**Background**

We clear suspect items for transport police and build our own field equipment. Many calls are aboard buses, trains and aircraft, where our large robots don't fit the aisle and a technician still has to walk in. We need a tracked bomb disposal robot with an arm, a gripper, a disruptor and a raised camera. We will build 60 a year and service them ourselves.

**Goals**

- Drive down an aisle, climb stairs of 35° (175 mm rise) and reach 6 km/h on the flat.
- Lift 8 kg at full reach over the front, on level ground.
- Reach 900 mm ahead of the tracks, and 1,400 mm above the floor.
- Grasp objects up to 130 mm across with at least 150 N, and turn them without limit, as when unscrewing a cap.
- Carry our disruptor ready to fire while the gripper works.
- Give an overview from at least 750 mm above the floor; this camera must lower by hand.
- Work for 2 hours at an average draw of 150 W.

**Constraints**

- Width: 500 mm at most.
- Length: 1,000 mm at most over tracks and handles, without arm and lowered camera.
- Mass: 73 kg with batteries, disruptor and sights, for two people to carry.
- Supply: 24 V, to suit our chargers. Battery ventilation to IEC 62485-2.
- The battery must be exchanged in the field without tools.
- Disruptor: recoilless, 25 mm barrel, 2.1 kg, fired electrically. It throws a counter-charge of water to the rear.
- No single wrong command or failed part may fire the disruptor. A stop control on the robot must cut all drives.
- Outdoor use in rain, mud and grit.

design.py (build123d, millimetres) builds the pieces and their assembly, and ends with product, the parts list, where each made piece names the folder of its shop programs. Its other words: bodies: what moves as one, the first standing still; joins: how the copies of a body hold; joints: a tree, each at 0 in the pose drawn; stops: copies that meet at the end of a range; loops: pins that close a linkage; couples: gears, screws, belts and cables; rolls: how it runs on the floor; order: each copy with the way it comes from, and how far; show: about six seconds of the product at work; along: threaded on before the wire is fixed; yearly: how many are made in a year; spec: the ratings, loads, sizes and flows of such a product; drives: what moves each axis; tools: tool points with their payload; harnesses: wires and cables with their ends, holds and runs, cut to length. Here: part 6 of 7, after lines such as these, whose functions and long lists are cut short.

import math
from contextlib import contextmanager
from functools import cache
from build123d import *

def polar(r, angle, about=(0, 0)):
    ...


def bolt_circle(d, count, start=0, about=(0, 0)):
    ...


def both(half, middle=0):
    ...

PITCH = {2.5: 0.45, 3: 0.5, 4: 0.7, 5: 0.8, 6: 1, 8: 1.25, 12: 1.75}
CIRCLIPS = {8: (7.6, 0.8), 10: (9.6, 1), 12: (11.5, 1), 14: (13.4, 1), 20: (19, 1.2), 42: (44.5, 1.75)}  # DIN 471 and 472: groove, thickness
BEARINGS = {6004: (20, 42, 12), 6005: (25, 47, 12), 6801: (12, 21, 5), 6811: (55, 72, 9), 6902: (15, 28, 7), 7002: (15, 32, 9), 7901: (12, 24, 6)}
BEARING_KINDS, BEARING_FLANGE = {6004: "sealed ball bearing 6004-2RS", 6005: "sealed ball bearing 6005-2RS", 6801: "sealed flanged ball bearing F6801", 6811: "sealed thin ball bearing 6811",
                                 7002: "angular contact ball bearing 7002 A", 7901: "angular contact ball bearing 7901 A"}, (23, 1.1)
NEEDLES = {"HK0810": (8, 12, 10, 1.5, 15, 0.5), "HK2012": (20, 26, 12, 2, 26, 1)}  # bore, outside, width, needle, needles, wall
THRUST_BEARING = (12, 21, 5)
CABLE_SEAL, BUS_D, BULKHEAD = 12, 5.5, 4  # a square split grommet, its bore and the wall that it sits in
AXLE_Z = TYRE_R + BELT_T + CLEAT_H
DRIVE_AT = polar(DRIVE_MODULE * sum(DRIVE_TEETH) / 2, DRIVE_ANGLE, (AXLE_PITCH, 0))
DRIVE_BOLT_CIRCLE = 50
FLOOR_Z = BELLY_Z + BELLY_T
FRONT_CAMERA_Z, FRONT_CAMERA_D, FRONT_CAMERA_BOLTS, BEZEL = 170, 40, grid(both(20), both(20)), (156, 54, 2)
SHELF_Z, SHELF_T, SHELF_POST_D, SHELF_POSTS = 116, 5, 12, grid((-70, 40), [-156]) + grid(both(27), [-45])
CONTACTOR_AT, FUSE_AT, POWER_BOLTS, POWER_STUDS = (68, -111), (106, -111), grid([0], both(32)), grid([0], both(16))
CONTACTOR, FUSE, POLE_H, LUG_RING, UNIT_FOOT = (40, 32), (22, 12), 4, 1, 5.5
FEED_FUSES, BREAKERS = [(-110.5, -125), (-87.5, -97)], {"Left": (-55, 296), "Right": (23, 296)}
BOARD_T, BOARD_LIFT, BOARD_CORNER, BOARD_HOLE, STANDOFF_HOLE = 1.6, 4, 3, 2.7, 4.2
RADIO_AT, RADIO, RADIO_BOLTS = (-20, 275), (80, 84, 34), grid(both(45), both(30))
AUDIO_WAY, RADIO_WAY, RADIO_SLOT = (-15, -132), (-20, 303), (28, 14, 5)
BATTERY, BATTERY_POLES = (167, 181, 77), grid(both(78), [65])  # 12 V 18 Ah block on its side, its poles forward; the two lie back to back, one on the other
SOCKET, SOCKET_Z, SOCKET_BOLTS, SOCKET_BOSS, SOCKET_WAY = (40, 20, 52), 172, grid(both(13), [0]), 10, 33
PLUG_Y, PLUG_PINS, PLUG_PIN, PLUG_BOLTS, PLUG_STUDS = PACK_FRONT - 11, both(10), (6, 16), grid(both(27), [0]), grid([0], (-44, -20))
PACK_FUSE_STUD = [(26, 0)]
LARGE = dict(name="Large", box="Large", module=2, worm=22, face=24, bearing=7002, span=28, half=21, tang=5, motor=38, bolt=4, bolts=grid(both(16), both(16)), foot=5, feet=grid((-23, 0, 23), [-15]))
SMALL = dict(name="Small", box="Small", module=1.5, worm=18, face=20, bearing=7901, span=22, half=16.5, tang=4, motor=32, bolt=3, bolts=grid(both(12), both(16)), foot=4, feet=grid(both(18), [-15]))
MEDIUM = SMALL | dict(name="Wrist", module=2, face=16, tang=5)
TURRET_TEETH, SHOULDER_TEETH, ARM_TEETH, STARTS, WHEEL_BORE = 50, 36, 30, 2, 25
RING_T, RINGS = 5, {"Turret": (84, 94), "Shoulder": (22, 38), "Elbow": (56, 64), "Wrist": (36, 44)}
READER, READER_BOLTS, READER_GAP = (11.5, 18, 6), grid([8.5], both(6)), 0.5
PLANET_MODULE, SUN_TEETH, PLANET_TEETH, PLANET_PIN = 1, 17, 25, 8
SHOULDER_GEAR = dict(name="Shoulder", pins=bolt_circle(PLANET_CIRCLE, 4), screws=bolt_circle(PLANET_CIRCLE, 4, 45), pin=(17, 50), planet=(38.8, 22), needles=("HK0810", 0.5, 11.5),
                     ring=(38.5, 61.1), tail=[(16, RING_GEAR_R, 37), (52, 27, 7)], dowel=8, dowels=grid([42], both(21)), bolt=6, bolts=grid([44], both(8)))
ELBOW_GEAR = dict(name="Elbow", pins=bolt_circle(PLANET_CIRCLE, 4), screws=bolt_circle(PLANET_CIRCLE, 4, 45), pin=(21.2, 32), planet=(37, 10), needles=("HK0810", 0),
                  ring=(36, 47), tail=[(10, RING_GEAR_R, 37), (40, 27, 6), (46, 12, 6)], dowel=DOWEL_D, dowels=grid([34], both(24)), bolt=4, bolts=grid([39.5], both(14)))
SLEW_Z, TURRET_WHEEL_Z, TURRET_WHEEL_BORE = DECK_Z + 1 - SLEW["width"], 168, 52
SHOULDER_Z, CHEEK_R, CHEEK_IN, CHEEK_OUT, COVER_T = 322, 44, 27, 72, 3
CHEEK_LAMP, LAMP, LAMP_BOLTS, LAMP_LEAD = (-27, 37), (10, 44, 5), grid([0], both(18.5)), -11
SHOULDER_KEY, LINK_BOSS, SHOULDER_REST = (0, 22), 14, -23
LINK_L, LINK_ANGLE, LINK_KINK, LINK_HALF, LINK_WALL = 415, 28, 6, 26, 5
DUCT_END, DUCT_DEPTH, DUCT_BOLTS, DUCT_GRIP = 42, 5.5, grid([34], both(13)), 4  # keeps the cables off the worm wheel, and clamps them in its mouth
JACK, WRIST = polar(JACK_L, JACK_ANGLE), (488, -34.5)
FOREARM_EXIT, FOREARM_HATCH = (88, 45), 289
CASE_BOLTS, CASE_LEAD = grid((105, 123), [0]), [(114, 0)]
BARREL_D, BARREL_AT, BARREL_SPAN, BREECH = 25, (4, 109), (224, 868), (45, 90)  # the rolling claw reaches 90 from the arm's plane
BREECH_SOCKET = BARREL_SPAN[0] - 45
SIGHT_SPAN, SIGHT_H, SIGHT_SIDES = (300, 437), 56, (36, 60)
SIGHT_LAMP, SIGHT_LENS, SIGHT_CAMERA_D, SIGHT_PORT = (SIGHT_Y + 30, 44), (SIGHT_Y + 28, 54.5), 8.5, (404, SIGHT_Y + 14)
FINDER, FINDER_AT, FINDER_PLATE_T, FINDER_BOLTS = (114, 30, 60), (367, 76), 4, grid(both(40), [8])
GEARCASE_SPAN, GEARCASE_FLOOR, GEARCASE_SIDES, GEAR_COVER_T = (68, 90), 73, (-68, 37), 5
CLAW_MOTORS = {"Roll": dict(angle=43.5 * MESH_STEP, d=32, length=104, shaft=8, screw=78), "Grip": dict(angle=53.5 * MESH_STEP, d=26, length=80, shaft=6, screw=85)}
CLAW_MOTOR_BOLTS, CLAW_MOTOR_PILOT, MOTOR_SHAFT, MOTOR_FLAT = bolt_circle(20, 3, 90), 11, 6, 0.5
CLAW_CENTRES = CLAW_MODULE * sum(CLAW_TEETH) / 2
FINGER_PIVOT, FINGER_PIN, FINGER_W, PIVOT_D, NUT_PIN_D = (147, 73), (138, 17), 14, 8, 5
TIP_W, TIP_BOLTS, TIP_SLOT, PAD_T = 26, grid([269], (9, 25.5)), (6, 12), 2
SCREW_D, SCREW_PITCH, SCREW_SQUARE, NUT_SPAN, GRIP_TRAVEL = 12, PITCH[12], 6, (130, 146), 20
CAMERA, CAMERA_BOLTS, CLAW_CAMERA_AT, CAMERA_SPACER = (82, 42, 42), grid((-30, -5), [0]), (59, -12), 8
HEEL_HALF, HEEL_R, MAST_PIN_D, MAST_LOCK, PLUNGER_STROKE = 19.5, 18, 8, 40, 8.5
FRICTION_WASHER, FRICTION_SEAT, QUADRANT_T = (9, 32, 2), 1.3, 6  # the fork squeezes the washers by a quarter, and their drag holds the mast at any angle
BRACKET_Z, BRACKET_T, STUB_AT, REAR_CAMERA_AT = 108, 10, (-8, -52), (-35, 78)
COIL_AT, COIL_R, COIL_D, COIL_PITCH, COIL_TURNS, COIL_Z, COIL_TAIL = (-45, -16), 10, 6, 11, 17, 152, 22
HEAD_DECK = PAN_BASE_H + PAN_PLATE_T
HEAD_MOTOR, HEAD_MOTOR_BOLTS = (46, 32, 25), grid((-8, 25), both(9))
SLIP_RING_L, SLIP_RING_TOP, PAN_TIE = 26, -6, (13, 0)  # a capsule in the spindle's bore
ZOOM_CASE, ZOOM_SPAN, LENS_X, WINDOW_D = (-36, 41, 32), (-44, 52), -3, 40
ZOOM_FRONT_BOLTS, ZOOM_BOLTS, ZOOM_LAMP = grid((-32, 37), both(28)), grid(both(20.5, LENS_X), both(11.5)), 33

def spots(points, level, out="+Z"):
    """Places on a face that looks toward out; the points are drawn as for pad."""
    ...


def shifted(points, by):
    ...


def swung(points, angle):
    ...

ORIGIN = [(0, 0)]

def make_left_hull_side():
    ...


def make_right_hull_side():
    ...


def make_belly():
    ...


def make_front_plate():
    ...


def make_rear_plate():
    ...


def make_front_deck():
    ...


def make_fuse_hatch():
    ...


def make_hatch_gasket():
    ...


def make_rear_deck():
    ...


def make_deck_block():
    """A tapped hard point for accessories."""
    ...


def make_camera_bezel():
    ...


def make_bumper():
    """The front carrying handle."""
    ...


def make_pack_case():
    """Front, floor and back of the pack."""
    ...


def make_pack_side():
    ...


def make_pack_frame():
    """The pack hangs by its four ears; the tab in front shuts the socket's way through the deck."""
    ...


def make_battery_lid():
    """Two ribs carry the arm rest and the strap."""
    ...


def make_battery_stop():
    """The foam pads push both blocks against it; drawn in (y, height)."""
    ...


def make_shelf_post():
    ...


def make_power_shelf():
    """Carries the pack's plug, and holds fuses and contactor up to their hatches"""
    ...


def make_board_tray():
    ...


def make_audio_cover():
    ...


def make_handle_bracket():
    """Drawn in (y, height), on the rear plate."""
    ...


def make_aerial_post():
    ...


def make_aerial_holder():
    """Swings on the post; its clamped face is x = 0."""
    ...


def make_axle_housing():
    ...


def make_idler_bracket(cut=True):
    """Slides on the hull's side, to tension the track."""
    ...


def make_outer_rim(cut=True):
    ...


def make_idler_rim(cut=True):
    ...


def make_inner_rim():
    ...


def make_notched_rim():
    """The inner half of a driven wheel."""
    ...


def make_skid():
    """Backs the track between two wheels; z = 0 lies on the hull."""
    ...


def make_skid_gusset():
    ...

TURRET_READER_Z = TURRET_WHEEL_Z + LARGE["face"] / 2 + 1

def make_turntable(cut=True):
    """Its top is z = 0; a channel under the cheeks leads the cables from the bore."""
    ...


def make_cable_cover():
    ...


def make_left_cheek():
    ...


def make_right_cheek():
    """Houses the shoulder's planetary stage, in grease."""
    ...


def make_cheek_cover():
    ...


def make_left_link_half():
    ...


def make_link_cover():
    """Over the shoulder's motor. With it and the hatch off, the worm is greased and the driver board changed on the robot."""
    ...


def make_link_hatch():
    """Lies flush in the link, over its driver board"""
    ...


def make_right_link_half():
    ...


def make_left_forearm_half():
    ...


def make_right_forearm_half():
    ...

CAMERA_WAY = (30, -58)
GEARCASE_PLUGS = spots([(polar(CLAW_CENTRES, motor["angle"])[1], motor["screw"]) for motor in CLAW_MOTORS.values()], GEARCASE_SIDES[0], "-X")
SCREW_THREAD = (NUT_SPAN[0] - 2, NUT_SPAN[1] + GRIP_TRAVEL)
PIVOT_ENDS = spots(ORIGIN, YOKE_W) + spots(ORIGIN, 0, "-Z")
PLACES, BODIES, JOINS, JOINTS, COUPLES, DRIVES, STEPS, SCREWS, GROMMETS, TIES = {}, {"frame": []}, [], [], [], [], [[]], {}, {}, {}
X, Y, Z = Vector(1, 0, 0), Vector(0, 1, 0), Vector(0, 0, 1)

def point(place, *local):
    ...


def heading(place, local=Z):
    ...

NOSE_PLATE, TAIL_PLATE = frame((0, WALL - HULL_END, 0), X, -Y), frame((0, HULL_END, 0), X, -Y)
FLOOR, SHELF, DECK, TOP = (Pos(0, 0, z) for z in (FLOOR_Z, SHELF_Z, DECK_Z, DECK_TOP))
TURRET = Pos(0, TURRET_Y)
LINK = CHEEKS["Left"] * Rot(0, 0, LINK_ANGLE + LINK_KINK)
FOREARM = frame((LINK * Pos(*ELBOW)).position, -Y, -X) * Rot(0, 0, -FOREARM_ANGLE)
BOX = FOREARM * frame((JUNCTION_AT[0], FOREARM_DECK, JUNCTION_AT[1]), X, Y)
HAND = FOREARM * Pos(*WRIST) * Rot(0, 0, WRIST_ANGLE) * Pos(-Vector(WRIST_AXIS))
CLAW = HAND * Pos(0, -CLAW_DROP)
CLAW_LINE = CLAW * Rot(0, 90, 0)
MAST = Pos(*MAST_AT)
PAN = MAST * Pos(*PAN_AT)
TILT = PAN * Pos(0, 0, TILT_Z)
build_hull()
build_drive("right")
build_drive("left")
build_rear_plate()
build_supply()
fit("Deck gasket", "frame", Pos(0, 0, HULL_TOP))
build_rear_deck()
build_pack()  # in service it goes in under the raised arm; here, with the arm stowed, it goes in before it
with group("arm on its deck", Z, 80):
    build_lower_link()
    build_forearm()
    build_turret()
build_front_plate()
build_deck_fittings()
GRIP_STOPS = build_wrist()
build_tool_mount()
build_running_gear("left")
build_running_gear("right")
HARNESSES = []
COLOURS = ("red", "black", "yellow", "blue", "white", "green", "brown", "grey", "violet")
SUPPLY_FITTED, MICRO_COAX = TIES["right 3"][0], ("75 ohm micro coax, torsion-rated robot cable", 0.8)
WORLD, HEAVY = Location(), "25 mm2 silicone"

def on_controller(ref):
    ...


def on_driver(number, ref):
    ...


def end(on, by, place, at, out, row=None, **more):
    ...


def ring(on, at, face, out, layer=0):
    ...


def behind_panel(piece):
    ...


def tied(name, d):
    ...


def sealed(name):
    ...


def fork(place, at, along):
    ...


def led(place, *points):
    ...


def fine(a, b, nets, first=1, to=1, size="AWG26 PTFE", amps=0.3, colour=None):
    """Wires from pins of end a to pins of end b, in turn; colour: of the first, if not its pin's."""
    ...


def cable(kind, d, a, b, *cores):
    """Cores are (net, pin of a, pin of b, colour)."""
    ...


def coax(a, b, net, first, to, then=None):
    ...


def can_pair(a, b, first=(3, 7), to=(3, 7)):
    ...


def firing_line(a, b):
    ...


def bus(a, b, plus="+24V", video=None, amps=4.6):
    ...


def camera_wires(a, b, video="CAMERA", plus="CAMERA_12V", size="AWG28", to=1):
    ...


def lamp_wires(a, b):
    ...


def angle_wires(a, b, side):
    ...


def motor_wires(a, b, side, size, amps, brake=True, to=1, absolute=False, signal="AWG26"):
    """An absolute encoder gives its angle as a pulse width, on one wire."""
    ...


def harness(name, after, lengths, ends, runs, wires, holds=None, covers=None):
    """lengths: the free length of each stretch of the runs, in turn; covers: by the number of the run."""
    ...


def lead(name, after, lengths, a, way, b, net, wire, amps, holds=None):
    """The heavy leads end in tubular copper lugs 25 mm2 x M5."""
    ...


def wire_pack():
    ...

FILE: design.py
def wire_supply():
    after, red = SUPPLY_FITTED, f"{HEAVY} red"
    fuse, contactor, feed, drive_feed = (shifted(POWER_STUDS, at) for at in (FUSE_AT, CONTACTOR_AT, *FEED_FUSES))
    (plus, minus), low, high = shifted(PLUG_STUDS, (0, PLUG_Y)), SHELF_Z + SHELF_T + FUSE[1], SHELF_Z + SHELF_T + CONTACTOR[1]
    terminal = lambda at, out, row=None, **more: end("Track controller-1", "ferrule", WORLD, at, out, row, **more)
    wall = lambda name, d: {f"t{k}": tied(f"{name} {k}", d) for k in (1, 2)}
    lead("Plug to fuse", after, (108,), ring("Pack plug-1", plus, low, (8, 1, 0)), [[50, -60, 141], [84, -62, 141]], ring("Main fuse-1", fuse[1], low, (-1, 2, 0)), "CELLS", red, 60)
    lead("Fuse to contactor", after, (145,), ring("Main fuse-1", fuse[0], low, (1, -5, 0)), [[110, -164, 143], [86, -186, 151], [62, -164, 159]], ring("Contactor-1", contactor[0], high, (-1, -5, 0)), "BATTERY", red, 60)
    lead("Battery feed", after, (170,), ring("Contactor-1", contactor[0], high, -X, 1), [[-40, -140, 141]], ring("Feed fuse-1", feed[0], low, X), "BATTERY", red, 5)
    lead("Drives feed", after, (145,), ring("Contactor-1", contactor[1], high, -X, 1), [[-36, -112, 142]], ring("Feed fuse-2", drive_feed[0], low, X), "DRIVES", red, 8)
    lead("Track plus", after, (155, 135, 212), ring("Contactor-1", contactor[1], high, (1, 2, 0)), [[104, -40, 145], [115, 0, 120], "t1", "t2", [113, 222, 113], [97, 247, 111], [81, 262, 114], [75, 284, 128], [73, 311, 157]],
         terminal((45, 333, 164), X), "DRIVES", red, 60, wall("plus", 9))
    lead("Track minus", after, (185, 135, 210), ring("Pack plug-1", minus, low, X), [[70, -42, 128], [108, -22, 106], "t1", "t2", [114, 224, 99], [97, 249, 99], [82, 267, 99], [76, 291, 106], [73, 319, 130]],
         terminal((45, 333, 150), X), "GND", f"{HEAVY} black", 60, wall("minus", 9))
    harness("Controller supply", after, (145, 24, 39, 69, 130),
            {"ctl": on_controller("J1"), "fuse": ring("Feed fuse-1", feed[1], low, (1, 2, 0), 1), "relay": ring("Feed fuse-2", drive_feed[1], low, (2, 1, 0)), "minus": ring("Pack plug-1", minus, low, (-2, -1, 0), 1)},
            [["ctl", [50, -186, 126], [15, -152, 130], "tie", "y"], ["y", "minus"], ["y", [-40, -66, 138], [-60, -68, 140], "relay"], ["y", [-44, -58, 136], [-80, -56, 142], [-100, -76, 142], "fuse"]],
            [["DRIVES", "ctl.1", "relay.1", "AWG14 silicone orange", 8], ["GND", "ctl.2", "minus.1", "AWG14 silicone black", 10], ["BATTERY", "ctl.3", "fuse.1", "AWG14 silicone red", 2]],
            {"tie": tied("supply", 7.5), "y": fork(WORLD, (-22, -82, 130), (-1, 3, 0))})
    harness("Charging", after, (68, 126, 131, 115, 95, 70, 90, 110),
            {"socket": end("Charge socket-1", "solder", WORLD, behind_panel("Charge socket"), -Z, X, pitch=6), "plus": ring("Feed fuse-1", feed[1], low, (-1, 3, 0)),
             "minus": ring("Pack plug-1", minus, low, (-4, 1, 0), 2)},
            [["socket", [86, 320, 101], "plate", [88, 266, 92], [99, 250, 92], [116, 222, 89], "t2", "t1", [108, -16, 74], "t3", "t4", [-62, -28, 78], "y"], ["y", [-56, -36, 138], "minus"], ["y", [-92, -42, 136], [-116, -70, 139], "plus"]],
            [["BATTERY", "socket.1", "plus.1", "AWG14 silicone red", 5], ["GND", "socket.2", "minus.1", "AWG14 silicone black", 5]],
            wall("charging", 6.5) | {"plate": tied("motor plate", 6.5), "t3": tied("belly 1", 6.5), "t4": tied("belly 2", 6.5), "y": fork(WORLD, (-74, -32, 108), Z)}, {0: "sleeve"})
    tail, (upper, lower) = DRIVE_AT[0] + 28, both(-DRIVE_AT[1], AXLE_Z)
    for name, unit, side, z, a, way, bow, lengths in (
            ("Left", "Drive motor-2", -1, upper, terminal((-45, 335, 158), -X, Z, pitch=4.5), [[-71, 323, 156], [-62, 302, 161]], [[-68, 310, 128], [-71, 324, 100]], (82, 54, 110)),
            ("Right", "Drive motor-1", 1, lower, terminal((22, 324, 134), -Y, X, pitch=4.5), [], [[63, 308, 114], [50, 327, 97]], (68, 58, 100))):
        breaker, (inner, outer) = f"Motor breaker-{1 + (side > 0)}", shifted(swung(POWER_STUDS, -90 * side), BREAKERS[name])
        flank = end(unit, "lead", WORLD, (63 * side, *polar(28, 20 * side, (DRIVE_AT[0], z))), (0, *polar(1, 20 * side)))
        harness(f"{name} track motor", after, lengths, {"a": a, "b": end(unit, "lead", WORLD, (48 * side, tail, z), Y)}, [["a", *way, "b"]],
                [["M2", "a.1", "b.1", "6 mm2 silicone black", 30]] + fine("a", "b", ["BRAKE", "BRAKE_N", "+5V", "0V", "ENC1", "ENC2"], 2, 2))
        lead(f"{name} breaker feed", after, lengths[1:], terminal((27 * side, 333, 125), -Z), [], ring(breaker, inner, FLOOR_Z + FUSE[1], Y), "M1", "6 mm2 silicone red", 30)
        lead(f"{name} breaker to motor", after, lengths[2:], flank, bow, ring(breaker, outer, FLOOR_Z + FUSE[1], Y), "M1_FUSED", "6 mm2 silicone red", 30)


def wire_hull():
    after, deck, rear = SUPPLY_FITTED, {"after": "@arm on its deck"}, {"after": "@rear deck"}
    switch = lambda piece: end(f"{piece}-1", "solder", WORLD, behind_panel(piece), -Y, X, pitch=6)
    harness("Hull signals", after, (55, 55, 55, 60, 55, 55, 35, 180, 85, 85, 170, 105, 120, 160, 85, 60, 45, 105, 465, 120),
            {"safety": on_controller("J2"), "can": on_controller("J5"), "link": on_controller("J6"), "view": on_controller("J8"), "arm": on_controller("J11"),
             "coil": end("Contactor-1", "JST XH 2", SHELF, (CONTACTOR_AT[0] - CONTACTOR[0] / 2, CONTACTOR_AT[1], 18), -X, Y),
             "key": switch("Main switch"), "stop": switch("Emergency stop button"), "arming": switch("Arming switch"), "tracks": end("Track controller-1", "JST PH 3", WORLD, (-30, 324, 150), -Y, X),
             "radio": end("Radio-1", "JST PH 9", TOP, (*RADIO_WAY, 0), -Z, X), "camera": end("Camera-1", "solder", MAST, (-35, 100, BRACKET_Z + BRACKET_T), -Z, X, pitch=1.5)},
            [["safety", [-52, -195, 112], "y1"], ["can", [-42, -193, 108], "y1"], ["link", "y1"], ["view", [-18, -193, 104], "y1"], ["arm", [-42, -199, 106], "y1"],
             ["y1", [-38, -172, 131], "y2", "shelf", [-48, -80, 138], [-60, -62, 166], [-104, -38, 189], "t1", "t2", "t3", [-112, 214, 200], [-90, 248, 202], [-46, 262, 198], "y3"],
             ["y2", [-20, -124, 137], [10, -114, 137], "coil"],
             ["y3", [-42, 298, 164], [-56, 298, 136], [-82, 308, 127], "key"], ["y3", [-10, 300, 166], [40, 298, 168], [80, 306, 174], "stop"], ["y3", [-48, 302, 186], [-80, 310, 178], "arming"],
             ["y3", [-32, 302, 164], "tracks"], ["y3", [-24, 300, 192], "radio"], ["y3", [-10, 312, 190], [28, 316, 192], "deck"],
             ["deck", [36, 322, 256], [42, 350, 256], [60, 376, 230], [92, 402, 222], [124, 460, 242], [136, 486, 290], [142, 440, 330], [136, 382, 342], "t4", [88, 386, 350], [86, 416, 358], [72, 440, 364], "camera"]],
            [["VBAT", "safety.1", "key.1", "AWG22 PTFE red", 2], ["KEYED", "safety.4", "key.2", "AWG22 PTFE orange", 2], ["KEYED", "safety.2", "stop.1", "AWG24 PTFE yellow", 0.3],
             ["RUN", "safety.5", "stop.2", "AWG24 PTFE white", 0.3], ["RUN", "safety.3", "coil.1", "AWG24 PTFE brown", 0.3], ["COIL_N", "safety.6", "coil.2", "AWG24 PTFE blue", 0.3]]
            + fine("arm", "arming", ["ARMING", "TOOL_24V"]) + can_pair("can", "tracks", (1, 2), (1, 2)) + fine("can", "tracks", ["GND"], 3, 3)
            + fine("link", "radio", ["+12V", "GND"], size="AWG24 PTFE", amps=0.6) + fine("link", "radio", ["TX", "RX"], 3, 3, "AWG28 PTFE", 0.03) + fine("link", "radio", ["MIC", "TALK", "ARMED"], 7, 7, "AWG28 PTFE", 0.03)
            + cable(*MICRO_COAX, "link", "radio", ("VIDEO", 5, 5, "white"), ("GND", 6, 6, "grey")) + camera_wires("view", "camera", "REAR_VIDEO", "+12V", "AWG24"),
            {"y1": fork(WORLD, (-34, -188, 126), (0, 2, 1)), "shelf": tied("signals", 6), "t1": tied("right 1", 6), "t2": tied("right 2", 6), "y2": fork(WORLD, (-45, -138, 128), Y), "t3": tied("right 3", 6),
             "y3": fork(WORLD, (-34, 284, 186), Y), "deck": sealed("camera grommet") | rear, "t4": tied("rear camera", 2.4) | {"after": "Mast pin-1"}}, {5: "braid", 13: "grey sleeve"})
    harness("Intercom", deck["after"], (175, 32), {"a": on_controller("J9") | {"fitted_in_place": True}, "b": end("Intercom-1", "solder", TOP, (-9, -120.7, 18), (-15, -28, 0), Z, pitch=1.5, after="Intercom-1")},
            [["a", [16, -190, 130], [14, -166, 160], [-12, -136, 178], "deck"], ["deck", [-15, -131, 228], "b"]],
            fine("a", "b", ["+12V", "GND"], size="AWG24 PTFE") + fine("a", "b", ["MIC", "TALK"], 3, 3, "AWG28 PTFE", 0.03), {"deck": sealed("audio grommet")}, {0: "sleeve"})
    harness("Front camera", after, (240,), {"a": on_controller("J7"), "b": end("Front camera-1", "lead", NOSE_PLATE, (0, FRONT_CAMERA_Z - 17, -18), -Y)},
            [["a", [-14, -252, 112], [20, -290, 128], [60, -322, 110], [30, -334, 92], [2, -333, 120], "b"]], camera_wires("a", "b", "FRONT_VIDEO", "+12V", "AWG24"))
    harness("Turret bus", after, (80,), {"a": on_controller("J3"), "b": on_driver(1, "J1")}, [["a", [-54, -264, 112], "b"]], bus("a", "b", video="ARM_VIDEO"), covers={0: "sleeve"})
    harness("Head bus", after, (65,), {"a": on_controller("J4"), "b": on_driver(2, "J1")}, [["a", [18, -264, 108], "b"]], bus("a", "b", "HEAD_24V>+24V", "HEAD_VIDEO", 1), covers={0: "sleeve"})
    harness("Turret motor", deck["after"], (135,), {"a": on_driver(1, "J3"), "b": end("Turret motor-1", "lead", WORLD, (-61, -196, TURRET_WHEEL_Z - LARGE["motor"] / 2), -Z)},
            [["a", [-64, -256, 124], [-66, -214, 116], "b"]], motor_wires("a", "b", "A", "AWG20", 3), covers={0: "sleeve"})
    harness("Turret angle", deck["after"], (230,), {"a": on_driver(1, "J5"), "b": end("Angle encoder reader-4", "solder", TURRET, (-9, 53, TURRET_READER_Z + 3), -X, Z, pitch=1.2, after="Angle encoder reader-4")},
            [["a", [-58, -296, 116], [-46, -230, 130], [-28, -186, 136], [-28, -184, 172], "b"]], angle_wires("a", "b", "A"))


def wire_arm():
    lamp_lead = lambda on, side: end(on, "solder", TURRET, (side * CHEEK_LAMP[1], -CHEEK_R, SHOULDER_Z + CHEEK_LAMP[0] + LAMP_LEAD), Y, Z, pitch=1.5)
    reader_lead = lambda number, at, out: end(f"Angle encoder reader-{number}", "solder", PLACES["Angle encoder reader"][number - 1], (*at, READER[2] / 2), out, Z, pitch=1.2)
    inline = lambda out, mate: end("Right link half-1", "JST SM 3", LINK, (160, -17, -17.5), out, Y, mates=f"{mate}.inline", fitted_in_place=True)
    seated_deck, link_open, forearm_open, boxed = ({"after": name} for name in ("@arm on its deck", "@shoulder drive", "@wrist drive", "Joint driver board-5"))
    harness("Arm bus", TIES["cheek"][0], (32, 50, 105, 285, 49, 60, 300, 34, 70, 135, 110, 65, 230),
            {"a": on_driver(1, "J2") | seated_deck, "lamps": on_driver(1, "J7") | seated_deck, "fire": on_controller("J10") | seated_deck, "b": on_driver(3, "J1") | link_open, "angle": on_driver(3, "J6") | link_open,
             "inline": inline(-X, "Forearm bus") | link_open, "reader": reader_lead(3, (5, READER[1] / 2), Y), "left": lamp_lead("Lamp bar-2", 1), "right": lamp_lead("Lamp bar-3", -1)},
            [["a", "y1"], ["lamps", "y1"], ["fire", [-54, -250, 108], [-36, -276, 106], [-18, -286, 100], "y1"], ["y1", *led(TURRET, (12, -36, 132), (40, -10, 124), (28, 24, 118), (0, 24, 118), (-4, 4, 136), (0, 0, 165), (0, 0, 205), (8, 0, 224)), "table", *led(TURRET, (44, 0, 233)), "y2"],
             ["y2", "cheek", *led(TURRET, (60, 22, 338), (60, 0, 348), (60, -24, 332), (61, -20, 306), (64, 0, 300), (65, 8, 314), (46, 0, 322)), *led(LINK, (3, 0, 22), (22, 0, 18.3)), "y3"],
             ["y3", "b"], ["y3", *led(LINK, (62, -15, 16), (78, -22, 8)), "angle"], ["y3", *led(LINK, (90, -10, 15), (122, -20, 6), (135, -17, -13)), "inline"], ["y2", *led(TURRET, (52, -20, 296), (50, -27, 330)), "reader"],
             ["y2", *led(TURRET, (42, -12, 281)), "left"], ["y2", *led(TURRET, (50, 9, 272), (46, 6, 240), (27, 6, 231), (-30, 4, 228), (-46, 0, 238), (-47, -14, 258), (-44, -33, 268), (-38, -34, 280)), "right"]],
            bus("a", "b") + firing_line("fire", "inline") + angle_wires("angle", "reader", "B") + lamp_wires("lamps", "left") + lamp_wires("lamps", "right"),
            {"y1": fork(WORLD, (-8, -280, 118), Z), "table": tied("turntable", 4.6) | {"after": TIES["turntable"][0]}, "y2": fork(TURRET, (48, 0, 260), Z),
             "cheek": tied("cheek", BUS_D), "y3": {"by": "Cable duct-1"} | fork(LINK, (DUCT_END - 4.5, 0, LINK_HALF - LINK_WALL - DUCT_GRIP / 2), X)})
    harness("Shoulder motor", "@shoulder drive", (100,), {"a": on_driver(3, "J4"), "b": end("Shoulder motor-1", "lead", LINK, (168, -29.5, 0), Y)},
            [["a", *led(LINK, (114, 9, 15), (140, -3, 8), (162, -13, 0)), "b"]], motor_wires("a", "b", "B", "AWG20", 4.6), covers={0: "sleeve"})
    harness("Forearm bus", "@forearm", (120, 50, 130, 155, 40, 27, 56, 95, 155, 140, 60, 33),
            {"a": on_driver(3, "J2") | link_open, "inline": inline(X, "Arm bus") | link_open, "b": on_driver(4, "J1") | boxed, "angle": on_driver(4, "J5") | boxed, "reader": reader_lead(2, (READER[0], 0), X),
             "breech": end("Disruptor-1", "M8 3", FOREARM, (BREECH_SOCKET, BARREL_AT[0] + BREECH[0] / 2 + 5, BARREL_AT[1]), Y, X, after="Muzzle cap-1")},
            [["a", *led(LINK, (130, -10, 15), (165, -22, 12), (195, -28, -6)), "t1"], ["inline", "t1"], ["t1", "link", *led(LINK, (380, -84, 0), (397, -74, 0), (407, -54, 0)), "forearm", "y2", "exit"],
             ["exit", "y3", *led(FOREARM, (152, 78, 4), (180, 60, 6)), "port"], ["y3", *led(FOREARM, (158, 88, 30), (176, 92, 88)), "breech"],
             ["y2", *led(PLACES["Chain case"][0], (106, 4, 0), (*CASE_LEAD[0], 12), (*CASE_LEAD[0], 32), (104, 0, 42), (70, 0, 46)), "reader"],
             ["port", *led(BOX, (-66, -11, 33), (-58, -4, 36), (-66, 1, 37)), "b"], ["port", *led(BOX, (-72, -14, 31)), "angle"]],
            bus("a", "b") + firing_line("inline", "breech") + angle_wires("angle", "reader", "A"),
            {"t1": tied("link middle", 5) | link_open, "link": sealed("link seal") | link_open, "forearm": sealed("forearm seal") | forearm_open,
             "y2": fork(FOREARM, (85, 19, 0), (1, 2, 0)), "exit": sealed("forearm exit") | forearm_open, "y3": fork(FOREARM, (122, 84, 2), X), "port": sealed("bus port") | boxed},
            {2: "braid", 3: "grey sleeve", 4: "grey sleeve"})
    hatch = lambda x, z: led(FOREARM, (FOREARM_HATCH + x, 48, z), (FOREARM_HATCH + x, 24, z))
    harness("Elbow motor", "@wrist drive", (115,), {"a": on_driver(4, "J3") | boxed, "b": end("Small joint motor-1", "lead", FOREARM, (285, JACK[1] - 17, -6), Y)},
            [["a", *led(BOX, (-48, 10, 36), (-14, 9, 34)), *hatch(-4, -7), "b"]], motor_wires("a", "b", "A", "AWG22", 3.8), covers={0: "sleeve"})
    harness("Wrist motor", "@wrist drive", (140,), {"a": on_driver(4, "J4") | boxed, "b": end("Wrist motor-1", "lead", FOREARM, (347, 4.5, 0), -X)},
            [["a", *led(BOX, (-20, 16, 35), (-2, 10, 32)), *hatch(3, -7), *led(FOREARM, (304, 13, -4)), "b"]], motor_wires("a", "b", "B", "AWG22", 3), covers={0: "sleeve"})
    harness("Wrist angle", "@wrist drive", (245, 34), {"a": on_driver(4, "J6") | boxed, "b": reader_lead(1, (READER[0], -7), (3, -2, 0))},
            [["a", *led(BOX, (-44, -14, 26), (-6, -13, 25)), *hatch(3, 7), *led(FOREARM, (306, 12, 7), (335, -17, 0)), "tie", "b"]], angle_wires("a", "b", "B"), {"tie": tied("wrist angle", 2)})
    harness("Box bus", boxed["after"], (42,), {"a": on_driver(4, "J2"), "b": on_driver(5, "J1")}, [["a", *led(BOX, (0, 0, 36)), "b"]], bus("a", "b"))


def wire_tools():
    after = "Muzzle cap-1"
    boxed, grip = {"after": after}, CLAW_MOTORS["Grip"]
    harness("Hand", "@claw", (40, 39, 50, 21, 260, 45, 41, 205),
            {"a": on_driver(5, "J3") | boxed, "b": on_driver(5, "J4") | boxed, "c": on_driver(5, "J7") | boxed, "roll": end("Roll motor-1", "lead", HAND, (-26, -31, 39), -Y),
             "grip": end("Grip motor-1", "lead", CLAW_LINE, (*polar(CLAW_CENTRES, grip["angle"]), GEARCASE_SPAN[0] - grip["length"]), -Z),
             "camera": end("Camera-2", "solder", HAND, (CAMERA_WAY[0], CLAW_CAMERA_AT[1] - CAMERA[1] / 2, -55), -Y, X, pitch=1.5)},
            [["a", *led(BOX, (38, 10, 35)), "y1"], ["b", *led(BOX, (52, 10, 35)), "y1"], ["c", *led(BOX, (60, -8, 27), (52, 4, 24)), "y1"], ["y1", "port"],
             ["port", *led(FOREARM, (342, 32, 42), (364, 14, 49), (402, 12, 49), (420, -26, 62), (430, -70, 88), (456, -80, 92)), "hood"],
             ["hood", *led(HAND, (-31, -44, 41)), "roll"], ["hood", *led(HAND, (-28, -49, 45)), "grip"],
             ["hood", *led(HAND, (-32, -54, 40), (-14, -62, 34), (22, -62, 33), (*CAMERA_WAY, 24), (*CAMERA_WAY, -30), (30, -52, -52)), "camera"]],
            motor_wires("a", "roll", "A", "AWG24", 1.3, absolute=True) + motor_wires("b", "grip", "B", "AWG24", 2.8, False) + camera_wires("c", "camera"),
            {"y1": fork(BOX, (46, -6, 21), -Y), "port": sealed("hand port") | boxed, "hood": sealed("hood grommet") | {"after": "@wrist hood"}}, {4: "braid"})
    harness("Sight", "@sight", (120, 55, 38, 50), {"a": on_driver(4, "J7"), "camera": end("Sight camera-1", "lead", FOREARM, (SIGHT_SPAN[1] - 16, *SIGHT_LENS), -X),
                                    "lamp": end("Lamp bar-4", "solder", FOREARM, (SIGHT_SPAN[1], SIGHT_LAMP[0] + LAMP_LEAD, SIGHT_LAMP[1]), -X, Y, pitch=1.5)},
            [["a", *led(BOX, (-14, -18, 24), (30, -16, 28), (70, -12, 31)), "port"], ["port", *led(FOREARM, (398, 57, 12)), "sight"],
             ["sight", *led(FOREARM, (405, 66, 53)), "camera"], ["sight", *led(FOREARM, (412, 60, 52), (422, 63, 45)), "lamp"]], camera_wires("a", "camera") + lamp_wires("a", "lamp"),
            {"port": sealed("sight port"), "sight": sealed("sight grommet")}, {1: "grey sleeve"})
    harness("Range finder", after, (105, 165), {"a": on_driver(5, "J2"), "b": end("Range finder-1", "M8 4", FOREARM, (FINDER_AT[0] - FINDER[0] / 2, 119, 62), -X, Y)},
            [["a", *led(BOX, (62, -6, 36), (6, -10, 35)), "port"], ["port", *led(FOREARM, (274, 64, 46), (250, 74, 54), (226, 98, 58), (250, 120, 62)), "b"]],
            [["AUX_24V", "a.6", "b.1", "AWG26 PTFE red", 0.3], ["GND", "a.5", "b.3", "AWG26 PTFE black", 0.3]] + can_pair("a", "b", to=(2, 4)), {"port": sealed("tool port")}, {1: "grey sleeve"})


def wire_mast():
    tail = lambda z, out: end("Coiled lead-1", "mould", MAST, (COIL_AT[0] + COIL_R, COIL_AT[1], z), out)
    head_wires = lambda pan, tilt, camera, to, signal: (motor_wires(pan, to, "A", "AWG26", 0.4, False, 1, True, signal) + motor_wires(tilt, to, "B", "AWG26", 0.4, False, 6, True, signal)
                                                        + camera_wires(camera, to, to=11) + fine(camera, to, ["LAMP_N", "ZOOM"], 5, 15, "AWG28 PTFE"))
    harness("Mast", SUPPLY_FITTED, (70, 60, 95, 170, 147, 147, 180, 260), {"a": on_driver(2, "J3"), "b": on_driver(2, "J4"), "c": on_driver(2, "J7"), "coil": tail(COIL_Z - COIL_TAIL, -Z)},
            [["a", [36, -262, 112], "y"], ["b", [56, -262, 110], "y"], ["c", [60, -292, 108], "y"], ["y", [70, -200, 165], [102, -168, 190], "t1", "t2", "t3", [112, 214, 200], [90, 244, 202], [60, 268, 196], [54, 286, 187], "deck"],
             ["deck", [44, 290, 270], [52, 312, 340], "coil"]], head_wires("a", "b", "c", "coil", "AWG26"),
            {"y": fork(WORLD, (60, -236, 128), Y), "t1": tied("left 1", 4), "t2": tied("left 2", 4), "t3": tied("left 3", 4), "deck": sealed("mast grommet") | {"after": "@rear deck"}}, {0: "sleeve", 1: "sleeve", 3: "braid", 4: "braid"})
    ways = [f"{net}{side}{k}" if k else net for side in "AB" for net, k in (("MOTOR_", 2), ("MOTOR_", 1), ("+3V3", 0), ("GND", 0), ("ENC_", 1))] + ["CAMERA_12V", "GND"]
    harness("Neck", "Slip ring-1", (100,), {"coil": tail(COIL_Z + COIL_PITCH * COIL_TURNS + COIL_TAIL, Z) | {"by": "solder", "pitch": 0.3},  # solder sleeves, made once the leads are through the spindle
                                            "ring": end("Slip ring-1", "lead", PAN, (0, 0, SLIP_RING_TOP - SLIP_RING_L), -Z)},
            [["coil", *led(PAN, (0, 0, -76)), "ring"]],
            [[net, f"coil.{k}", f"ring.{k}", f"AWG28 PTFE {COLOURS[k % len(COLOURS)]}", 0.4] for k, net in (*enumerate(ways, 1), (15, "LAMP_N"), (16, "ZOOM"))] + coax("coil", "ring", "CAMERA", (13, 14), (13, 14)), covers={0: "braid"})
    harness("Head", "Slip ring-1", (31, 19, 95, 80, 150, 33, 45, 155), {"ring": end("Slip ring rotor-1", "lead", PAN, (0, 0, SLIP_RING_TOP + 3), Z), "pan": end("Head motor-1", "solder", PAN, (28, 0, HEAD_DECK + 0.3), -Z, Y, pitch=1),
                                       "tilt": end("Head motor-2", "solder", TILT, (59.5, 0, -57), -Z, Y, pitch=1), "camera": end("Zoom camera-1", "solder", TILT, (LENS_X, 28, 0), Y, Z, pitch=1.5),
                                       "lamp": end("Lamp bar-1", "solder", TILT, (ZOOM_LAMP, ZOOM_SPAN[0] - 4, LAMP_LEAD), Y, Z, pitch=1.5)},
            [["ring", *led(PAN, (0, 0, 8), (4, 0, 16)), "y1"], ["y1", "pan"], ["y1", *led(PAN, (50, 0, 14), (60, 0, 28)), "tilt"],
             ["y1", *led(PAN, (20, 7, 17), (8, 13, 17), (-22, 12, 18)), "base"], ["base", *led(PAN, (-66, 10, 34), (-70, 4, 96)), "case"], ["case", *led(TILT, (-27, 10, 0)), "y2"],
             ["y2", *led(TILT, (-14, 43, 0)), "camera"], ["y2", *led(TILT, (-10, 44, -8), (20, 34, -11), (21, -30, -11), (31, -38, -11)), "lamp"]],
            head_wires("pan", "tilt", "camera", "ring", "AWG28") + lamp_wires("camera", "lamp"),
            {"y1": tied("pan plate", 4.5) | {"after": TIES["pan plate"][0]}, "base": sealed("pan port"), "case": sealed("camera port") | {"after": TIES["camera port"][0]}, "y2": fork(TILT, (-26.5, 28, 0), Y)}, {4: "sleeve"})
    socket = lambda x: end("Radio-1", "SMA", TOP, (RADIO_AT[0] + x, RADIO_AT[1] - 26, RADIO[2] + 6), Z)
    feeder = [{"kind": "RG316 coax", "d": 2.5, "from": "a", "to": "b"}]
    harness("Data aerial", "Mast pin-1", (210,), {"a": socket(-22), "b": end("Whip aerial-1", "SMA", PLACES["Whip aerial"][0], (0, 0, -22), -Z)},
            [["a", [-62, 262, 310], [-104, 296, 276], [-138, 332, 272], "b"]], feeder)
    harness("Video aerial", "Mast pin-1", (245,), {"a": socket(22), "b": end("Stub aerial-1", "SMA", PLACES["Stub aerial"][0], (0, 0, -16), -Z)},
            [["a", [18, 244, 312], [56, 250, 284], [84, 276, 310], "b"]], feeder)


wire_pack()
wire_supply()
wire_hull()
wire_arm()
wire_tools()
wire_mast()


# ======== Pieces
AL, AL_SHEET, AL_HARD = "aluminium 6061-T6", "aluminium 5052-H32", "aluminium 7075-T6"
STEEL, STAINLESS, BRONZE = "alloy steel 42CrMo4", "stainless steel 304", "phosphor bronze"
BLACK, POWDER, BRIGHT, RUBBER = "#2c2c30 anodised aluminium", "#2c2c30 paint", "anodised aluminium", "#303236 rubber"
PIECES = {}


def made(material, finish, *names):
    PIECES.update({name: {"folder": name.lower().replace(" ", "_"), "material": material, "finish": finish} for name in names})


def bought(name, what, material=None, finish=None, grams=None, **more):
    PIECES[name] = {"bought": what, **{k: v for k, v in dict(material=material, finish=finish, grams=grams).items() if v}, **more}


def threads(places, d, depth, male=False, pitch=None):
    return [{"male": male, "d": d, "pitch": pitch or PITCH[d], "from": point(p), "to": point(p, 0, 0, -depth)} for p in places]


def motor(name, what, grams, **more):
    bought(name, what, "steel", "dark grey steel", grams, **more)
    bought(name + " shaft", what, "steel C45", "steel")


made(AL_SHEET, POWDER, "Left hull side", "Right hull side", "Belly", "Skid", "Skid gusset")
made(AL_SHEET, "aluminium", "Pack case", "Pack side", "Pack frame", "Board tray", "Power shelf")
made(AL, BLACK, "Front plate", "Rear plate", "Front deck", "Rear deck", "Fuse hatch", "Bumper", "Audio cover", "Aerial post", "Aerial holder", "Deck block", "Camera bezel", "Handle bracket",
     "Axle housing", "Idler bracket", "Outer rim", "Idler rim", "Inner rim", "Notched rim", "Turntable", "Cable cover", "Left cheek", "Right cheek", "Cheek cover", "Left link half", "Right link half",
     "Link cover", "Link hatch", "Left forearm half", "Right forearm half", "Chain case", "Chain cover", "Junction box", "Junction lid", "Sight housing", "Sight cover",
     "Finder plate", "Laser clamp", "Claw gear case", "Claw gear cover", "Wrist hood", "Wrist guard", "Camera spacer", "Camera visor", "Mast foot", "Mast heel", "Mast tube", "Mast cap",
     "Mast post", "Mast bracket", "Head bracket", "Pan base", "Pan plate", "Pan hood", "Tilt post", "Tilt cover", "Camera case", "Camera front")
made(AL, BRIGHT, "Side rail", "Lid handle", "Radio guard", "Rear handle", "Motor plate", "Motor post", "Shelf post", "Battery lid", "Turret drive mount", "Reader bracket")
made(AL_HARD, BLACK, "Tool mount", "Clamp cap", "Wrist cheek", "Claw yoke", "Finger")
made(AL_HARD, BRIGHT, "Large worm box", "Small worm box", "Bearing spacer", "Idler spacer", "Pan spacer", "Turret hub", "Elbow carrier", "Carrier plate", "Ring carrier")
made(AL_HARD, "#d2a843 anodised aluminium", "Jaw tip")
made(STEEL, "blackened steel", "Axle", "Idler axle", "Drive pinion", "Drive gear", "Shoulder carrier", "Shoulder ring gear", "Elbow ring gear", "Trunnion", "Elbow sprocket", "Jack shaft", "Wrist shaft",
     "Jack sprocket", "Claw pinion", "Roll pinion", "Roll gear", "Grip gear", "Pan spindle")  # from bar that is sold tempered to 30 HRC
made("case-hardening steel 16MnCr5", "ground steel", "Shoulder shaft", "Shoulder planet", "Elbow sun gear", "Elbow planet")
made(STAINLESS, "stainless steel", "Lead screw", "End washer")
made("stainless spring steel 301", "#6b6264 stainless steel", "Guide lug")
made(BRONZE, "bronze", "Grip nut", "Pan pinion")
made("acetal (POM)", "black plastic", "Cable duct", "Chain shoe", "Arm rest", "Tilt washer", "Battery stop", "Grease pan")
made("rubber CR", RUBBER, "Track", "Jaw pad", "Forearm pad")
made("rubber EPDM", RUBBER, "Deck gasket", "Hatch gasket")
made("FR4", "green", "Controller board", "Joint driver board")
PIECES["Lead screw"]["threads"] = threads(spots(ORIGIN, SCREW_THREAD[1]), SCREW_D, SCREW_THREAD[1] - SCREW_THREAD[0], True, SCREW_PITCH)
PIECES["Grip nut"]["threads"] = threads(spots(ORIGIN, NUT_SPAN[1], "+X"), SCREW_D, NUT_SPAN[1] - NUT_SPAN[0], pitch=SCREW_PITCH)

SCREW_STANDARDS = {"Cap": "ISO4762", "Button": "ISO7380", "Countersunk": "ISO10642", "Hex": "ISO4017", "Set": "ISO4026"}
for screw_name, (screw_kind, screw_size, screw_length) in SCREWS.items():
    bought(screw_name, f"{SCREW_STANDARDS[screw_kind]} M{screw_size}x{screw_length}", STAINLESS, "stainless steel")
for bearing_number, bearing_sizes in BEARINGS.items():
    for ring_name in ("inner", "outer"):
        if bearing_number in BEARING_KINDS:
            bought(f"Bearing {bearing_number} {ring_name} ring", "{}, {} x {} x {}".format(BEARING_KINDS[bearing_number], *bearing_sizes), "bearing steel", "ground steel")
        else:
            bought(f"Bearing {bearing_number} {ring_name} ring", f"BEARING {bearing_number}")
for key_name in [name for name in PLACES if name.startswith("Key ")]:
    bought(key_name, "parallel key DIN 6885 " + key_name[4:], "steel C45", "steel")
for clip_size, (clip_groove, clip_thick) in CIRCLIPS.items():
    bought(f"Circlip {clip_size}", f"{'bore circlip DIN 472' if clip_groove > clip_size else 'shaft circlip DIN 471'} {clip_size} x {clip_thick}", "spring steel", "blackened steel", flexible=True)
bought("Dowel 4x12", "ISO2338 4x12")
bought("Dowel 5x16", "ISO2338 5x16")
bought("Dowel 8x20", "ISO2338 8x20")
for planet_gear in (SHOULDER_GEAR, ELBOW_GEAR):
    bought(f"{planet_gear['name']} planet pin", f"hardened and ground dowel pin ISO 8734 A {PLANET_PIN} x {planet_gear['pin'][1]}", "bearing steel", "ground steel")
for needle_name, cup_grams, needle_grams in (("HK0810", 1.65, 1.35), ("HK2012", 7.7, 6.3)):
    needle_unit = "drawn cup needle bearing {}, {} x {} x {}".format(needle_name, *NEEDLES[needle_name])
    bought(f"Needle bearing {needle_name} cup", needle_unit, "case-hardened sheet steel", "bright steel", cup_grams)
    bought(f"Needle bearing {needle_name} needles", needle_unit, "bearing steel 100Cr6 needles in a steel cage", "bright steel", needle_grams)
bought("Thrust washer", "sintered bronze thrust washer 20 x 36 x 1.5", "sintered bronze", "bronze")
bought("Thrust bearing", "thrust ball bearing F12-21M, {} x {} x {}".format(*THRUST_BEARING), "bearing steel", "ground steel")
for worm_stage in (LARGE, SMALL, MEDIUM):
    bought(f"{worm_stage['name']} worm", "worm shaft, module {module}, pitch diameter {worm}, 2 starts, case-hardened and ground".format(**worm_stage), "case-hardening steel 16MnCr5", "ground steel")
for wheel_name, worm_stage, wheel_count in (("Turret", LARGE, TURRET_TEETH), ("Shoulder", LARGE, SHOULDER_TEETH), ("Arm", SMALL, ARM_TEETH), ("Wrist", MEDIUM, ARM_TEETH)):
    bought(f"{wheel_name} worm wheel", f"throated worm wheel of spun-cast CuSn12Ni, module {worm_stage['module']}, {wheel_count} teeth, matched to its worm and bored to order", BRONZE, "bronze")
bought("Nut pin", "ISO2338 5x24", STAINLESS, "stainless steel")
bought("Finger pivot", "ground pivot pin 8 x 30, tapped M4 at both ends", STAINLESS, "stainless steel", threads=threads(PIVOT_ENDS, 4, 9))
bought("Tip barrel", "precision binding barrel 5 x 25.5, tapped M3", STAINLESS, "stainless steel", threads=threads(spots(ORIGIN, 0.5 - TIP_W, "-Z"), 3, 10))
bought("Mast pivot", "ISO2338 8x55", STAINLESS, "stainless steel")
bought("Washer M3", "large washer ISO 7093 M3", STAINLESS, "stainless steel")
bought("Washer M6", "ISO7089 M6", STAINLESS, "stainless steel")
bought("Stop washer", "mudguard washer 4.3 x 16 x 1.5", STAINLESS, "stainless steel")
bought("Board standoff", "blind knurled press-in standoff M2.5, 4 high", STAINLESS, "stainless steel", threads=threads(spots(ORIGIN, BOARD_LIFT), 2.5, BOARD_LIFT + 1.5))
bought("Bush 8x10x14", "sintered bronze bush 8 x 10 x 14", "sintered bronze", "bronze")
bought("Bush 12x14x5", "sintered bronze bush 12 x 14 x 5", "sintered bronze", "bronze")
bought("Screw bush", "sintered bronze bush 12 x 15 x 10", "sintered bronze", "bronze")
bought("Sun bush", "flanged sintered bronze bush 10 x 12 x 7", "sintered bronze", "bronze")
bought("Axle seal", "shaft seal 25 x 35 x 6", "rubber NBR", "black rubber")
bought("Turret seal", "shaft seal 75 x 90 x 7", "rubber NBR", "black rubber")
bought("Wrist seal", "shaft seal 15 x 21 x 3", "rubber NBR", "black rubber")
for strip_name in ("Lid seal", "End seal", "Pack seal"):
    bought(strip_name, "self-adhesive closed-cell EPDM foam strip 10 x 5, cut to length", "foam", "black rubber")
bought("Battery pad", "self-adhesive closed-cell EPDM foam strip 15 x 10, cut to length", "foam", "black rubber")
bought("Cable seal", "square split cable grommet 12 x 12, wall 4", "rubber EPDM", "black rubber")
bought("Blanking plug", "blind grommet, hole 12, wall 4", "rubber EPDM", "black rubber")
bought("Cable boot", "cable boot for a 12 mm tube", "rubber EPDM", "black rubber")
bought("Vent plug", "membrane vent plug M6", "PA6", "black plastic", threads=threads(spots(ORIGIN, 0), 6, 4, True))
bought("Forearm cap", "self-adhesive rubber bumper 27 x 9", "rubber", "black rubber")
bought("Rest buffer", "rubber buffer 30 x 20 with M6 stud", "rubber", "black rubber", threads=threads(spots(ORIGIN, 0), 6, 10, True))
bought("Friction washer", "rubber friction washer {} x {} x {}, 80 Shore A".format(*FRICTION_WASHER), "rubber NBR", "black rubber")
for grommet_name, grommet_sizes in GROMMETS.items():
    bought(grommet_name, "sealing strain relief grommet, hole {}, wall {}, cable {}".format(*grommet_sizes), "rubber EPDM", "black rubber")
bought("Tie mount", "adhesive cable tie mount 10 x 10", "PA6", "black plastic")
bought("Nut M5", "ISO4032 M5", STAINLESS, "stainless steel")
bought("Elbow chain", "roller chain 05B-1, 56 pitches, waisted plates, riveted endless", "steel", "dark grey steel", 80)
for ring_name, slew_grams, roll_grams in (("outer", 631, 208), ("inner", 369, 82)):
    bought(f"Slewing bearing {ring_name} ring", "bolted crossed roller bearing 55 x 120 x 15, through holes, static 29.5 kN", "bearing steel", "ground steel", slew_grams)
    bought(f"Roll bearing {ring_name} ring", "sealed bolted crossed roller bearing 20 x 70 x 12, through holes, static 8.35 kN", "bearing steel", "blackened steel", roll_grams)
motor("Drive motor", "planetary gear motor 60 mm, 24 V, 350 W, 14 to 1, 215 rpm, 14.5 N m, with spring brake 3 N m and encoder", 2500, threads=threads(spots(bolt_circle(DRIVE_BOLT_CIRCLE, 4, 45), 0), 5, 12))
motor("Turret motor", "planetary gear motor 38 mm, 24 V, 50 W, 63 rpm, 5 N m, with spring brake 8 N m at the output and encoder", 560)
motor("Shoulder motor", "planetary gear motor 38 mm, 24 V, 120 W, 120 rpm, 7 N m, with spring brake 9 N m at the output and encoder", 850)
motor("Small joint motor", "planetary gear motor 32 mm, 24 V, 110 W, 540 rpm, 1.4 N m, with spring brake 1.7 N m at the output and encoder", 450)
motor("Wrist motor", "planetary gear motor 32 mm, 24 V, 50 W, 50 rpm, 6.5 N m, with spring brake 8 N m at the output and encoder", 450)
motor("Roll motor", "planetary gear motor 32 mm, 24 V, 30 W, 20 rpm, 8 N m, shaft 8 mm, with spring brake and absolute encoder on the output", 430, threads=threads(spots(CLAW_MOTOR_BOLTS, 0), 3, 7))

motor("Grip motor", "planetary gear motor 26 mm, 24 V, 60 W, 280 rpm, 1.6 N m, encoder", 220, threads=threads(spots(CLAW_MOTOR_BOLTS, 0), 3, 7))
motor("Head motor", "worm gear motor 24 V 10 rpm, 1 N m, 46 x 32, shaft 6 mm, absolute encoder on the output", 165, threads=threads(spots(HEAD_MOTOR_BOLTS, 0), 3, 7))
bought("Angle encoder reader", "absolute magnetic encoder readhead 3.3 V, PWM output", "PA6", "black plastic", 3)
for ring_name, (ring_bore, ring_outside) in RINGS.items():
    bought(f"{ring_name} encoder ring", f"magnet ring {ring_bore} x {ring_outside} x {RING_T}, two tracks", "ferrite", "dark grey steel")
bought("Tyre", "foam-filled tyre 230 x 62, centre groove", "rubber", "#3c3e44 rubber", 850)
bought("Drive tyre", "foam-filled tyre 230 x 62, notched tread, ten drive lugs in its bore", "rubber", "#3c3e44 rubber", 850)
bought("Track rivet", "large-head tubular rivet 5 x 6.5, head 16, flared into a countersink at 6 of grip", STAINLESS, "stainless steel")
bought("Battery", "sealed lead-acid battery 12 V 18 Ah, M5 insert terminals", "ABS", "dark grey plastic", 5400, threads=threads(spots(BATTERY_POLES, BATTERY[0] / 2, "+X"), 5, 10))
bought("Contactor", "DC contactor 24 V coil, 100 A", "PA6-GF30", "black plastic", 190, threads=threads(spots(POWER_STUDS, CONTACTOR[1] + 12), 5, 8, True))
bought("Main fuse", "bolt-down fuse 60 A, slow, in its holder", "PA6-GF30", "black plastic", 45, threads=threads(spots(POWER_STUDS, FUSE[1] + 12), 5, 8, True))
bought("Feed fuse", "bolt-down fuse 15 A, in its holder", "PA6-GF30", "black plastic", 45, threads=threads(spots(POWER_STUDS, FUSE[1] + 12), 5, 8, True))
bought("Motor breaker", "self-resetting thermal circuit breaker 30 A, 32 V, M5 studs", "PA6-GF30", "black plastic", 40, threads=threads(spots(POWER_STUDS, FUSE[1] + 12), 5, 8, True))
bought("Pack fuse", "battery terminal fuse 100 A, ignition-protected, in its holder", "PA6-GF30", "black plastic", 35, threads=threads(spots(PACK_FUSE_STUD, FUSE[1] + 12), 5, 8, True))
bought("Pack socket", "blind-mate drawer socket, two poles, 100 A, sealed to its panel, M5 studs", "PA6-GF30", "black plastic", 75,
       threads=threads(spots(POWER_STUDS, SOCKET_BOSS + 8, "+Y"), 5, 8, True) + threads(spots(SOCKET_BOLTS, 0, "+Y"), 4, 10))
bought("Pack plug", "blind-mate drawer plug, two floating poles, 100 A, M5 studs", "PA6-GF30", "black plastic", 70, threads=threads(spots(PLUG_STUDS, FUSE[1] + 12), 5, 8, True))
bought("Pack vent", "push-in battery box vent with rain hood, hole 25, bore 20", "rubber EPDM", "light grey rubber")
bought("Vent duct", "polycarbonate tube 20 x 1, cut to 164.5, foot slotted to order", "PC", "light grey plastic")
bought("Pack strap", "steel-cored strap handle, fixing centres 150, 50 kg", "TPU", "black plastic", 60)
bought("Thumb screw", "knurled thumb screw M6 x 18", STAINLESS, "stainless steel", threads=threads(spots(ORIGIN, 0), 6, 18, True))
bought("Retaining washer", "retaining washer for a captive M6 screw, 6.1 x 14 x 3.5", "PA6", "black plastic")
bought("Track controller", "dual DC motor controller 24 V, 2 x 60 A, CAN, encoder inputs and brake outputs", "aluminium", "aluminium", 300)
bought("Emergency stop button", "sealed low stop button for a 16 mm hole, 24 V 5 A, latching, 1 NC", "PA6", "light grey plastic", 25, threads=threads(spots(ORIGIN, 0), 16, 12, True, 1))
bought("Main switch", "sealed key switch 16 mm, 24 V 5 A, 1 NO", "PA6", "light grey plastic", 30, threads=threads(spots(ORIGIN, 0), 16, 12, True, 1))
bought("Arming switch", "sealed key switch 16 mm, 24 V 5 A, 1 NO, with a key of its own", "PA6", "black plastic", 30, threads=threads(spots(ORIGIN, 0), 16, 12, True, 1))
bought("Charge socket", "sealed two-pole panel socket 16 mm, 15 A, with cap", "PA6", "black plastic", 25, threads=threads(spots(ORIGIN, 0), 16, 12, True, 1))
bought("Switch nut", "panel ring nut M16 x 1", "PA6", "black plastic", threads=threads(spots(ORIGIN, 8), 16, 8, pitch=1))
bought("Radio", "video and data radio 12 V, two SMA sockets, with a switched output on a channel of its own", "aluminium", POWDER, 320)
bought("Intercom", "speaker and microphone module 12 V 3 W, weatherproof", "ASA", "black plastic", 70)
bought("Whip aerial", "whip aerial with M8 stud and SMA socket", "TPU", "dark grey plastic", 60, threads=threads(spots(ORIGIN, 0), 8, 22, True))
bought("Stub aerial", "stub aerial with M8 stud and SMA socket", "ASA", "#3c3e44 plastic", 70, threads=threads(spots(ORIGIN, 0), 8, 16, True))
bought("Front camera", "driving camera 12 V with lamp ring, panel mount", "aluminium", "grey aluminium", 90, threads=threads(spots(FRONT_CAMERA_BOLTS, 0), 3, 8))
bought("Camera", "sealed colour camera 12 V with lamps", "aluminium", POWDER, 170, threads=threads(spots(CAMERA_BOLTS, 0, "-Z"), 4, 11))
bought("Sight camera", "miniature aiming camera 12 V", "aluminium", POWDER, 6)
bought("Zoom camera", "zoom camera block 12 V, 10x, serial control", "ABS", "black plastic", 160, threads=threads(spots(ZOOM_BOLTS, 0), 3, 6))
bought("Camera window", "glass window 40 x 2", "glass", "clear")
bought("Lamp bar", "LED lamp bar 12 V 1 W", "PC", "light grey plastic", 5)
bought("Disruptor", "recoilless EOD disruptor, 25 mm barrel", "stainless steel", "polished stainless steel", 2100)
bought("Muzzle cap", "muzzle cap for a 25 mm barrel", "TPU", "grey plastic")
bought("Laser sight", "laser sight with its own cell", "aluminium", POWDER, 90)
bought("Range finder", "laser range finder 24 V, CAN", "aluminium", "#cfc3a6 paint", 300, threads=threads(spots(FINDER_BOLTS, 0, "-Y"), 4, 10))
bought("Finder lens", "laser range finder 24 V, CAN", "aluminium", POWDER, 8)
bought("Coiled lead", "coiled polyurethane lead, 14 cores and a 75 ohm coax", "TPU", "black plastic", 70)
for slip_name, slip_grams in (("Slip ring", 6), ("Slip ring rotor", 2)):
    bought(slip_name, "capsule slip ring 8.5 x 26, 16 gold ways of 1 A, one pair for video, with leads", "stainless steel", "stainless steel", slip_grams)
bought("Lead clip", "P-clip for 8 mm cable", "PA6", "black plastic")
bought("Mast pin", "spring indexing plunger M12, pin 8, with knob", STAINLESS, "stainless steel", 60)
bought("Mast pin body", "spring indexing plunger M12, pin 8, with knob", STAINLESS, "stainless steel", threads=threads(spots(ORIGIN, 0), 12, 7.5, True))
bought("Star knob", "star knob 40, M6 x 25", "PA6", "black plastic", 25, threads=threads(spots(ORIGIN, 0), 6, 25, True))
bought("Wing screw", "wing screw M6 x 16", STAINLESS, "grey steel", threads=threads(spots(ORIGIN, 0), 6, 16, True))
bought("Tow eye", "eye bolt M6, 75 kg, stainless A2", STAINLESS, "stainless steel", threads=threads(spots(ORIGIN, 0), 6, 13, True))
bought("Deck latch", "toggle latch 110 with wire bail", STAINLESS, "stainless steel", 75)
bought("Latch keeper", "catch plate for toggle latch", STAINLESS, "stainless steel")

product = {
    "name": "Tracked bomb disposal robot",
    "yearly": 60,
    "pieces": PIECES,
    "bodies": BODIES,
    # End plates, axle flanges, battery lid, radio, front camera, link halves and small covers are bedded in flange sealant, and thread lock seals the tapped through holes
    "joins": JOINS,
    # Each range is the whole travel of its axis; the controller narrows it where the arm would meet mast, hull, barrel or floor
    # Aerial holder, mast bracket, head bracket, tensioners and deck latches are set by hand; they are drawn clamped, without joints
    "joints": JOINTS,
    "couples": COUPLES,
    "drives": DRIVES,
    "stops": GRIP_STOPS + [{"joint": "shoulder", "at": SHOULDER_REST, "between": ["Right link half-1", "Rest buffer-1"]}]
    + [{"joint": "mast fold", "at": at, "between": ["Mast heel-1", "Mast foot-1"]} for at in (0, 90)]
    + [{"joint": "mast pin", "at": at, "between": ["Mast pin-1", "Mast pin body-1"]} for at in (0, PLUNGER_STROKE)],
    "loops": [{"between": [body, "grip nut"], "type": "slot", "at": point(place, *FINGER_PIN), "axis": heading(place), "along": heading(place, (Vector(FINGER_PIVOT) - Vector(FINGER_PIN)).normalized())}
              for body, place in zip(("upper finger", "lower finger"), PLACES["Finger"])],
    # The tyres roll on the inside of the tracks, whose cleats are on the floor
    "rolls": {"along": [0, -1, 0], "wheels": [[body, name] for body, names in BODIES.items() for name in names if "yre-" in name]},
    # Load chart: 8 kg at full reach over the front and the rear, on level ground and at creep speed; the robot tips at 10.7 kg, 1.34 times as much.
    # More than 30 degrees to the side, the controller holds the claw within 1 m of the turret's axis and the wrist within 0.7 m, where the robot stands with 8 kg.
    "tools": [{"on": "Jaw tip-1", "at": point(CLAW, 310, PAD_T), "payload_kg": 8}],
    "harnesses": HARNESSES,
    "order": STEPS[0],
    # Power, estimated: 35 W all the time, 500 W to drive for a fifth of it, 100 W for the arm for a seventh.
    "spec": {"grams": 73000, "volts": 24, "watts": 150, "run_hours": 2, "use": "vehicle, outdoor"},
    "show": [{"move": {"roll": 300}, "seconds": 1},
             {"move": {"elbow": 55, "shoulder": 50, "pan": 35, "tilt": -15}, "seconds": 1.5},
             {"move": {"turret": 30, "shoulder": 104, "elbow": 90, "wrist": -15, "grip": GRIP_TRAVEL, "claw roll": 90}, "seconds": 2},
             {"move": {"grip": 6}, "seconds": 0.7},
             {"move": {"turret": -45, "shoulder": 62, "elbow": 95, "wrist": -20, "claw roll": 180, "pan": -40, "tilt": 5}, "seconds": 2}],
}

if __name__ == "__main__":
    assembly = Compound(children=[
        *[place * make_left_hull_side() for place in PLACES["Left hull side"]],  # Left hull side
        *[place * make_right_hull_side() for place in PLACES["Right hull side"]],  # Right hull side
        *[place * make_belly() for place in PLACES["Belly"]],  # Belly
        *[place * make_skid() for place in PLACES["Skid"]],  # Skid
        *[place * make_skid_gusset() for place in PLACES["Skid gusset"]],  # Skid gusset
        *[place * make_board_tray() for place in PLACES["Board tray"]],  # Board tray
        *[place * make_pack_case() for place in PLACES["Pack case"]],  # Pack case
        *[place * make_pack_side() for place in PLACES["Pack side"]],  # Pack side
        *[place * make_pack_frame() for place in PLACES["Pack frame"]],  # Pack frame
        *[place * make_battery_stop() for place in PLACES["Battery stop"]],  # Battery stop
        *[place * make_shelf_post() for place in PLACES["Shelf post"]],  # Shelf post
        *[place * make_fuse_hatch() for place in PLACES["Fuse hatch"]],  # Fuse hatch
        *[place * make_hatch_gasket() for place in PLACES["Hatch gasket"]],  # Hatch gasket
        *[place * make_power_shelf() for place in PLACES["Power shelf"]],  # Power shelf
        *[place * make_front_plate() for place in PLACES["Front plate"]],  # Front plate
        *[place * make_rear_plate() for place in PLACES["Rear plate"]],  # Rear plate
        *[place * make_front_deck() for place in PLACES["Front deck"]],  # Front deck
        *[place * make_rear_deck() for place in PLACES["Rear deck"]],  # Rear deck
        *[place * make_battery_lid() for place in PLACES["Battery lid"]],  # Battery lid
        *[place * make_bumper() for place in PLACES["Bumper"]],  # Bumper
        *[place * make_audio_cover() for place in PLACES["Audio cover"]],  # Audio cover
        *[place * make_aerial_post() for place in PLACES["Aerial post"]],  # Aerial post
        *[place * make_aerial_holder() for place in PLACES["Aerial holder"]],  # Aerial holder
        *[place * make_deck_block() for place in PLACES["Deck block"]],  # Deck block
        *[place * make_camera_bezel() for place in PLACES["Camera bezel"]],  # Camera bezel
        *[place * make_handle_bracket() for place in PLACES["Handle bracket"]],  # Handle bracket
        *[place * make_axle_housing() for place in PLACES["Axle housing"]],  # Axle housing
        *[place * make_idler_bracket() for place in PLACES["Idler bracket"]],  # Idler bracket
        *[place * make_outer_rim() for place in PLACES["Outer rim"]],  # Outer rim
        *[place * make_idler_rim() for place in PLACES["Idler rim"]],  # Idler rim
        *[place * make_inner_rim() for place in PLACES["Inner rim"]],  # Inner rim
        *[place * make_notched_rim() for place in PLACES["Notched rim"]],  # Notched rim
        *[place * make_turntable() for place in PLACES["Turntable"]],  # Turntable
        *[place * make_cable_cover() for place in PLACES["Cable cover"]],  # Cable cover
        *[place * make_left_cheek() for place in PLACES["Left cheek"]],  # Left cheek
        *[place * make_right_cheek() for place in PLACES["Right cheek"]],  # Right cheek
        *[place * make_cheek_cover() for place in PLACES["Cheek cover"]],  # Cheek cover
        *[place * make_left_link_half() for place in PLACES["Left link half"]],  # Left link half
        *[place * make_right_link_half() for place in PLACES["Right link half"]],  # Right link half
        *[place * make_link_cover() for place in PLACES["Link cover"]],  # Link cover
        *[place * make_link_hatch() for place in PLACES["Link hatch"]],  # Link hatch
        *[place * make_left_forearm_half() for place in PLACES["Left forearm half"]],  # Left forearm half
        *[place * make_right_forearm_half() for place in PLACES["Right forearm half"]],  # Right forearm half
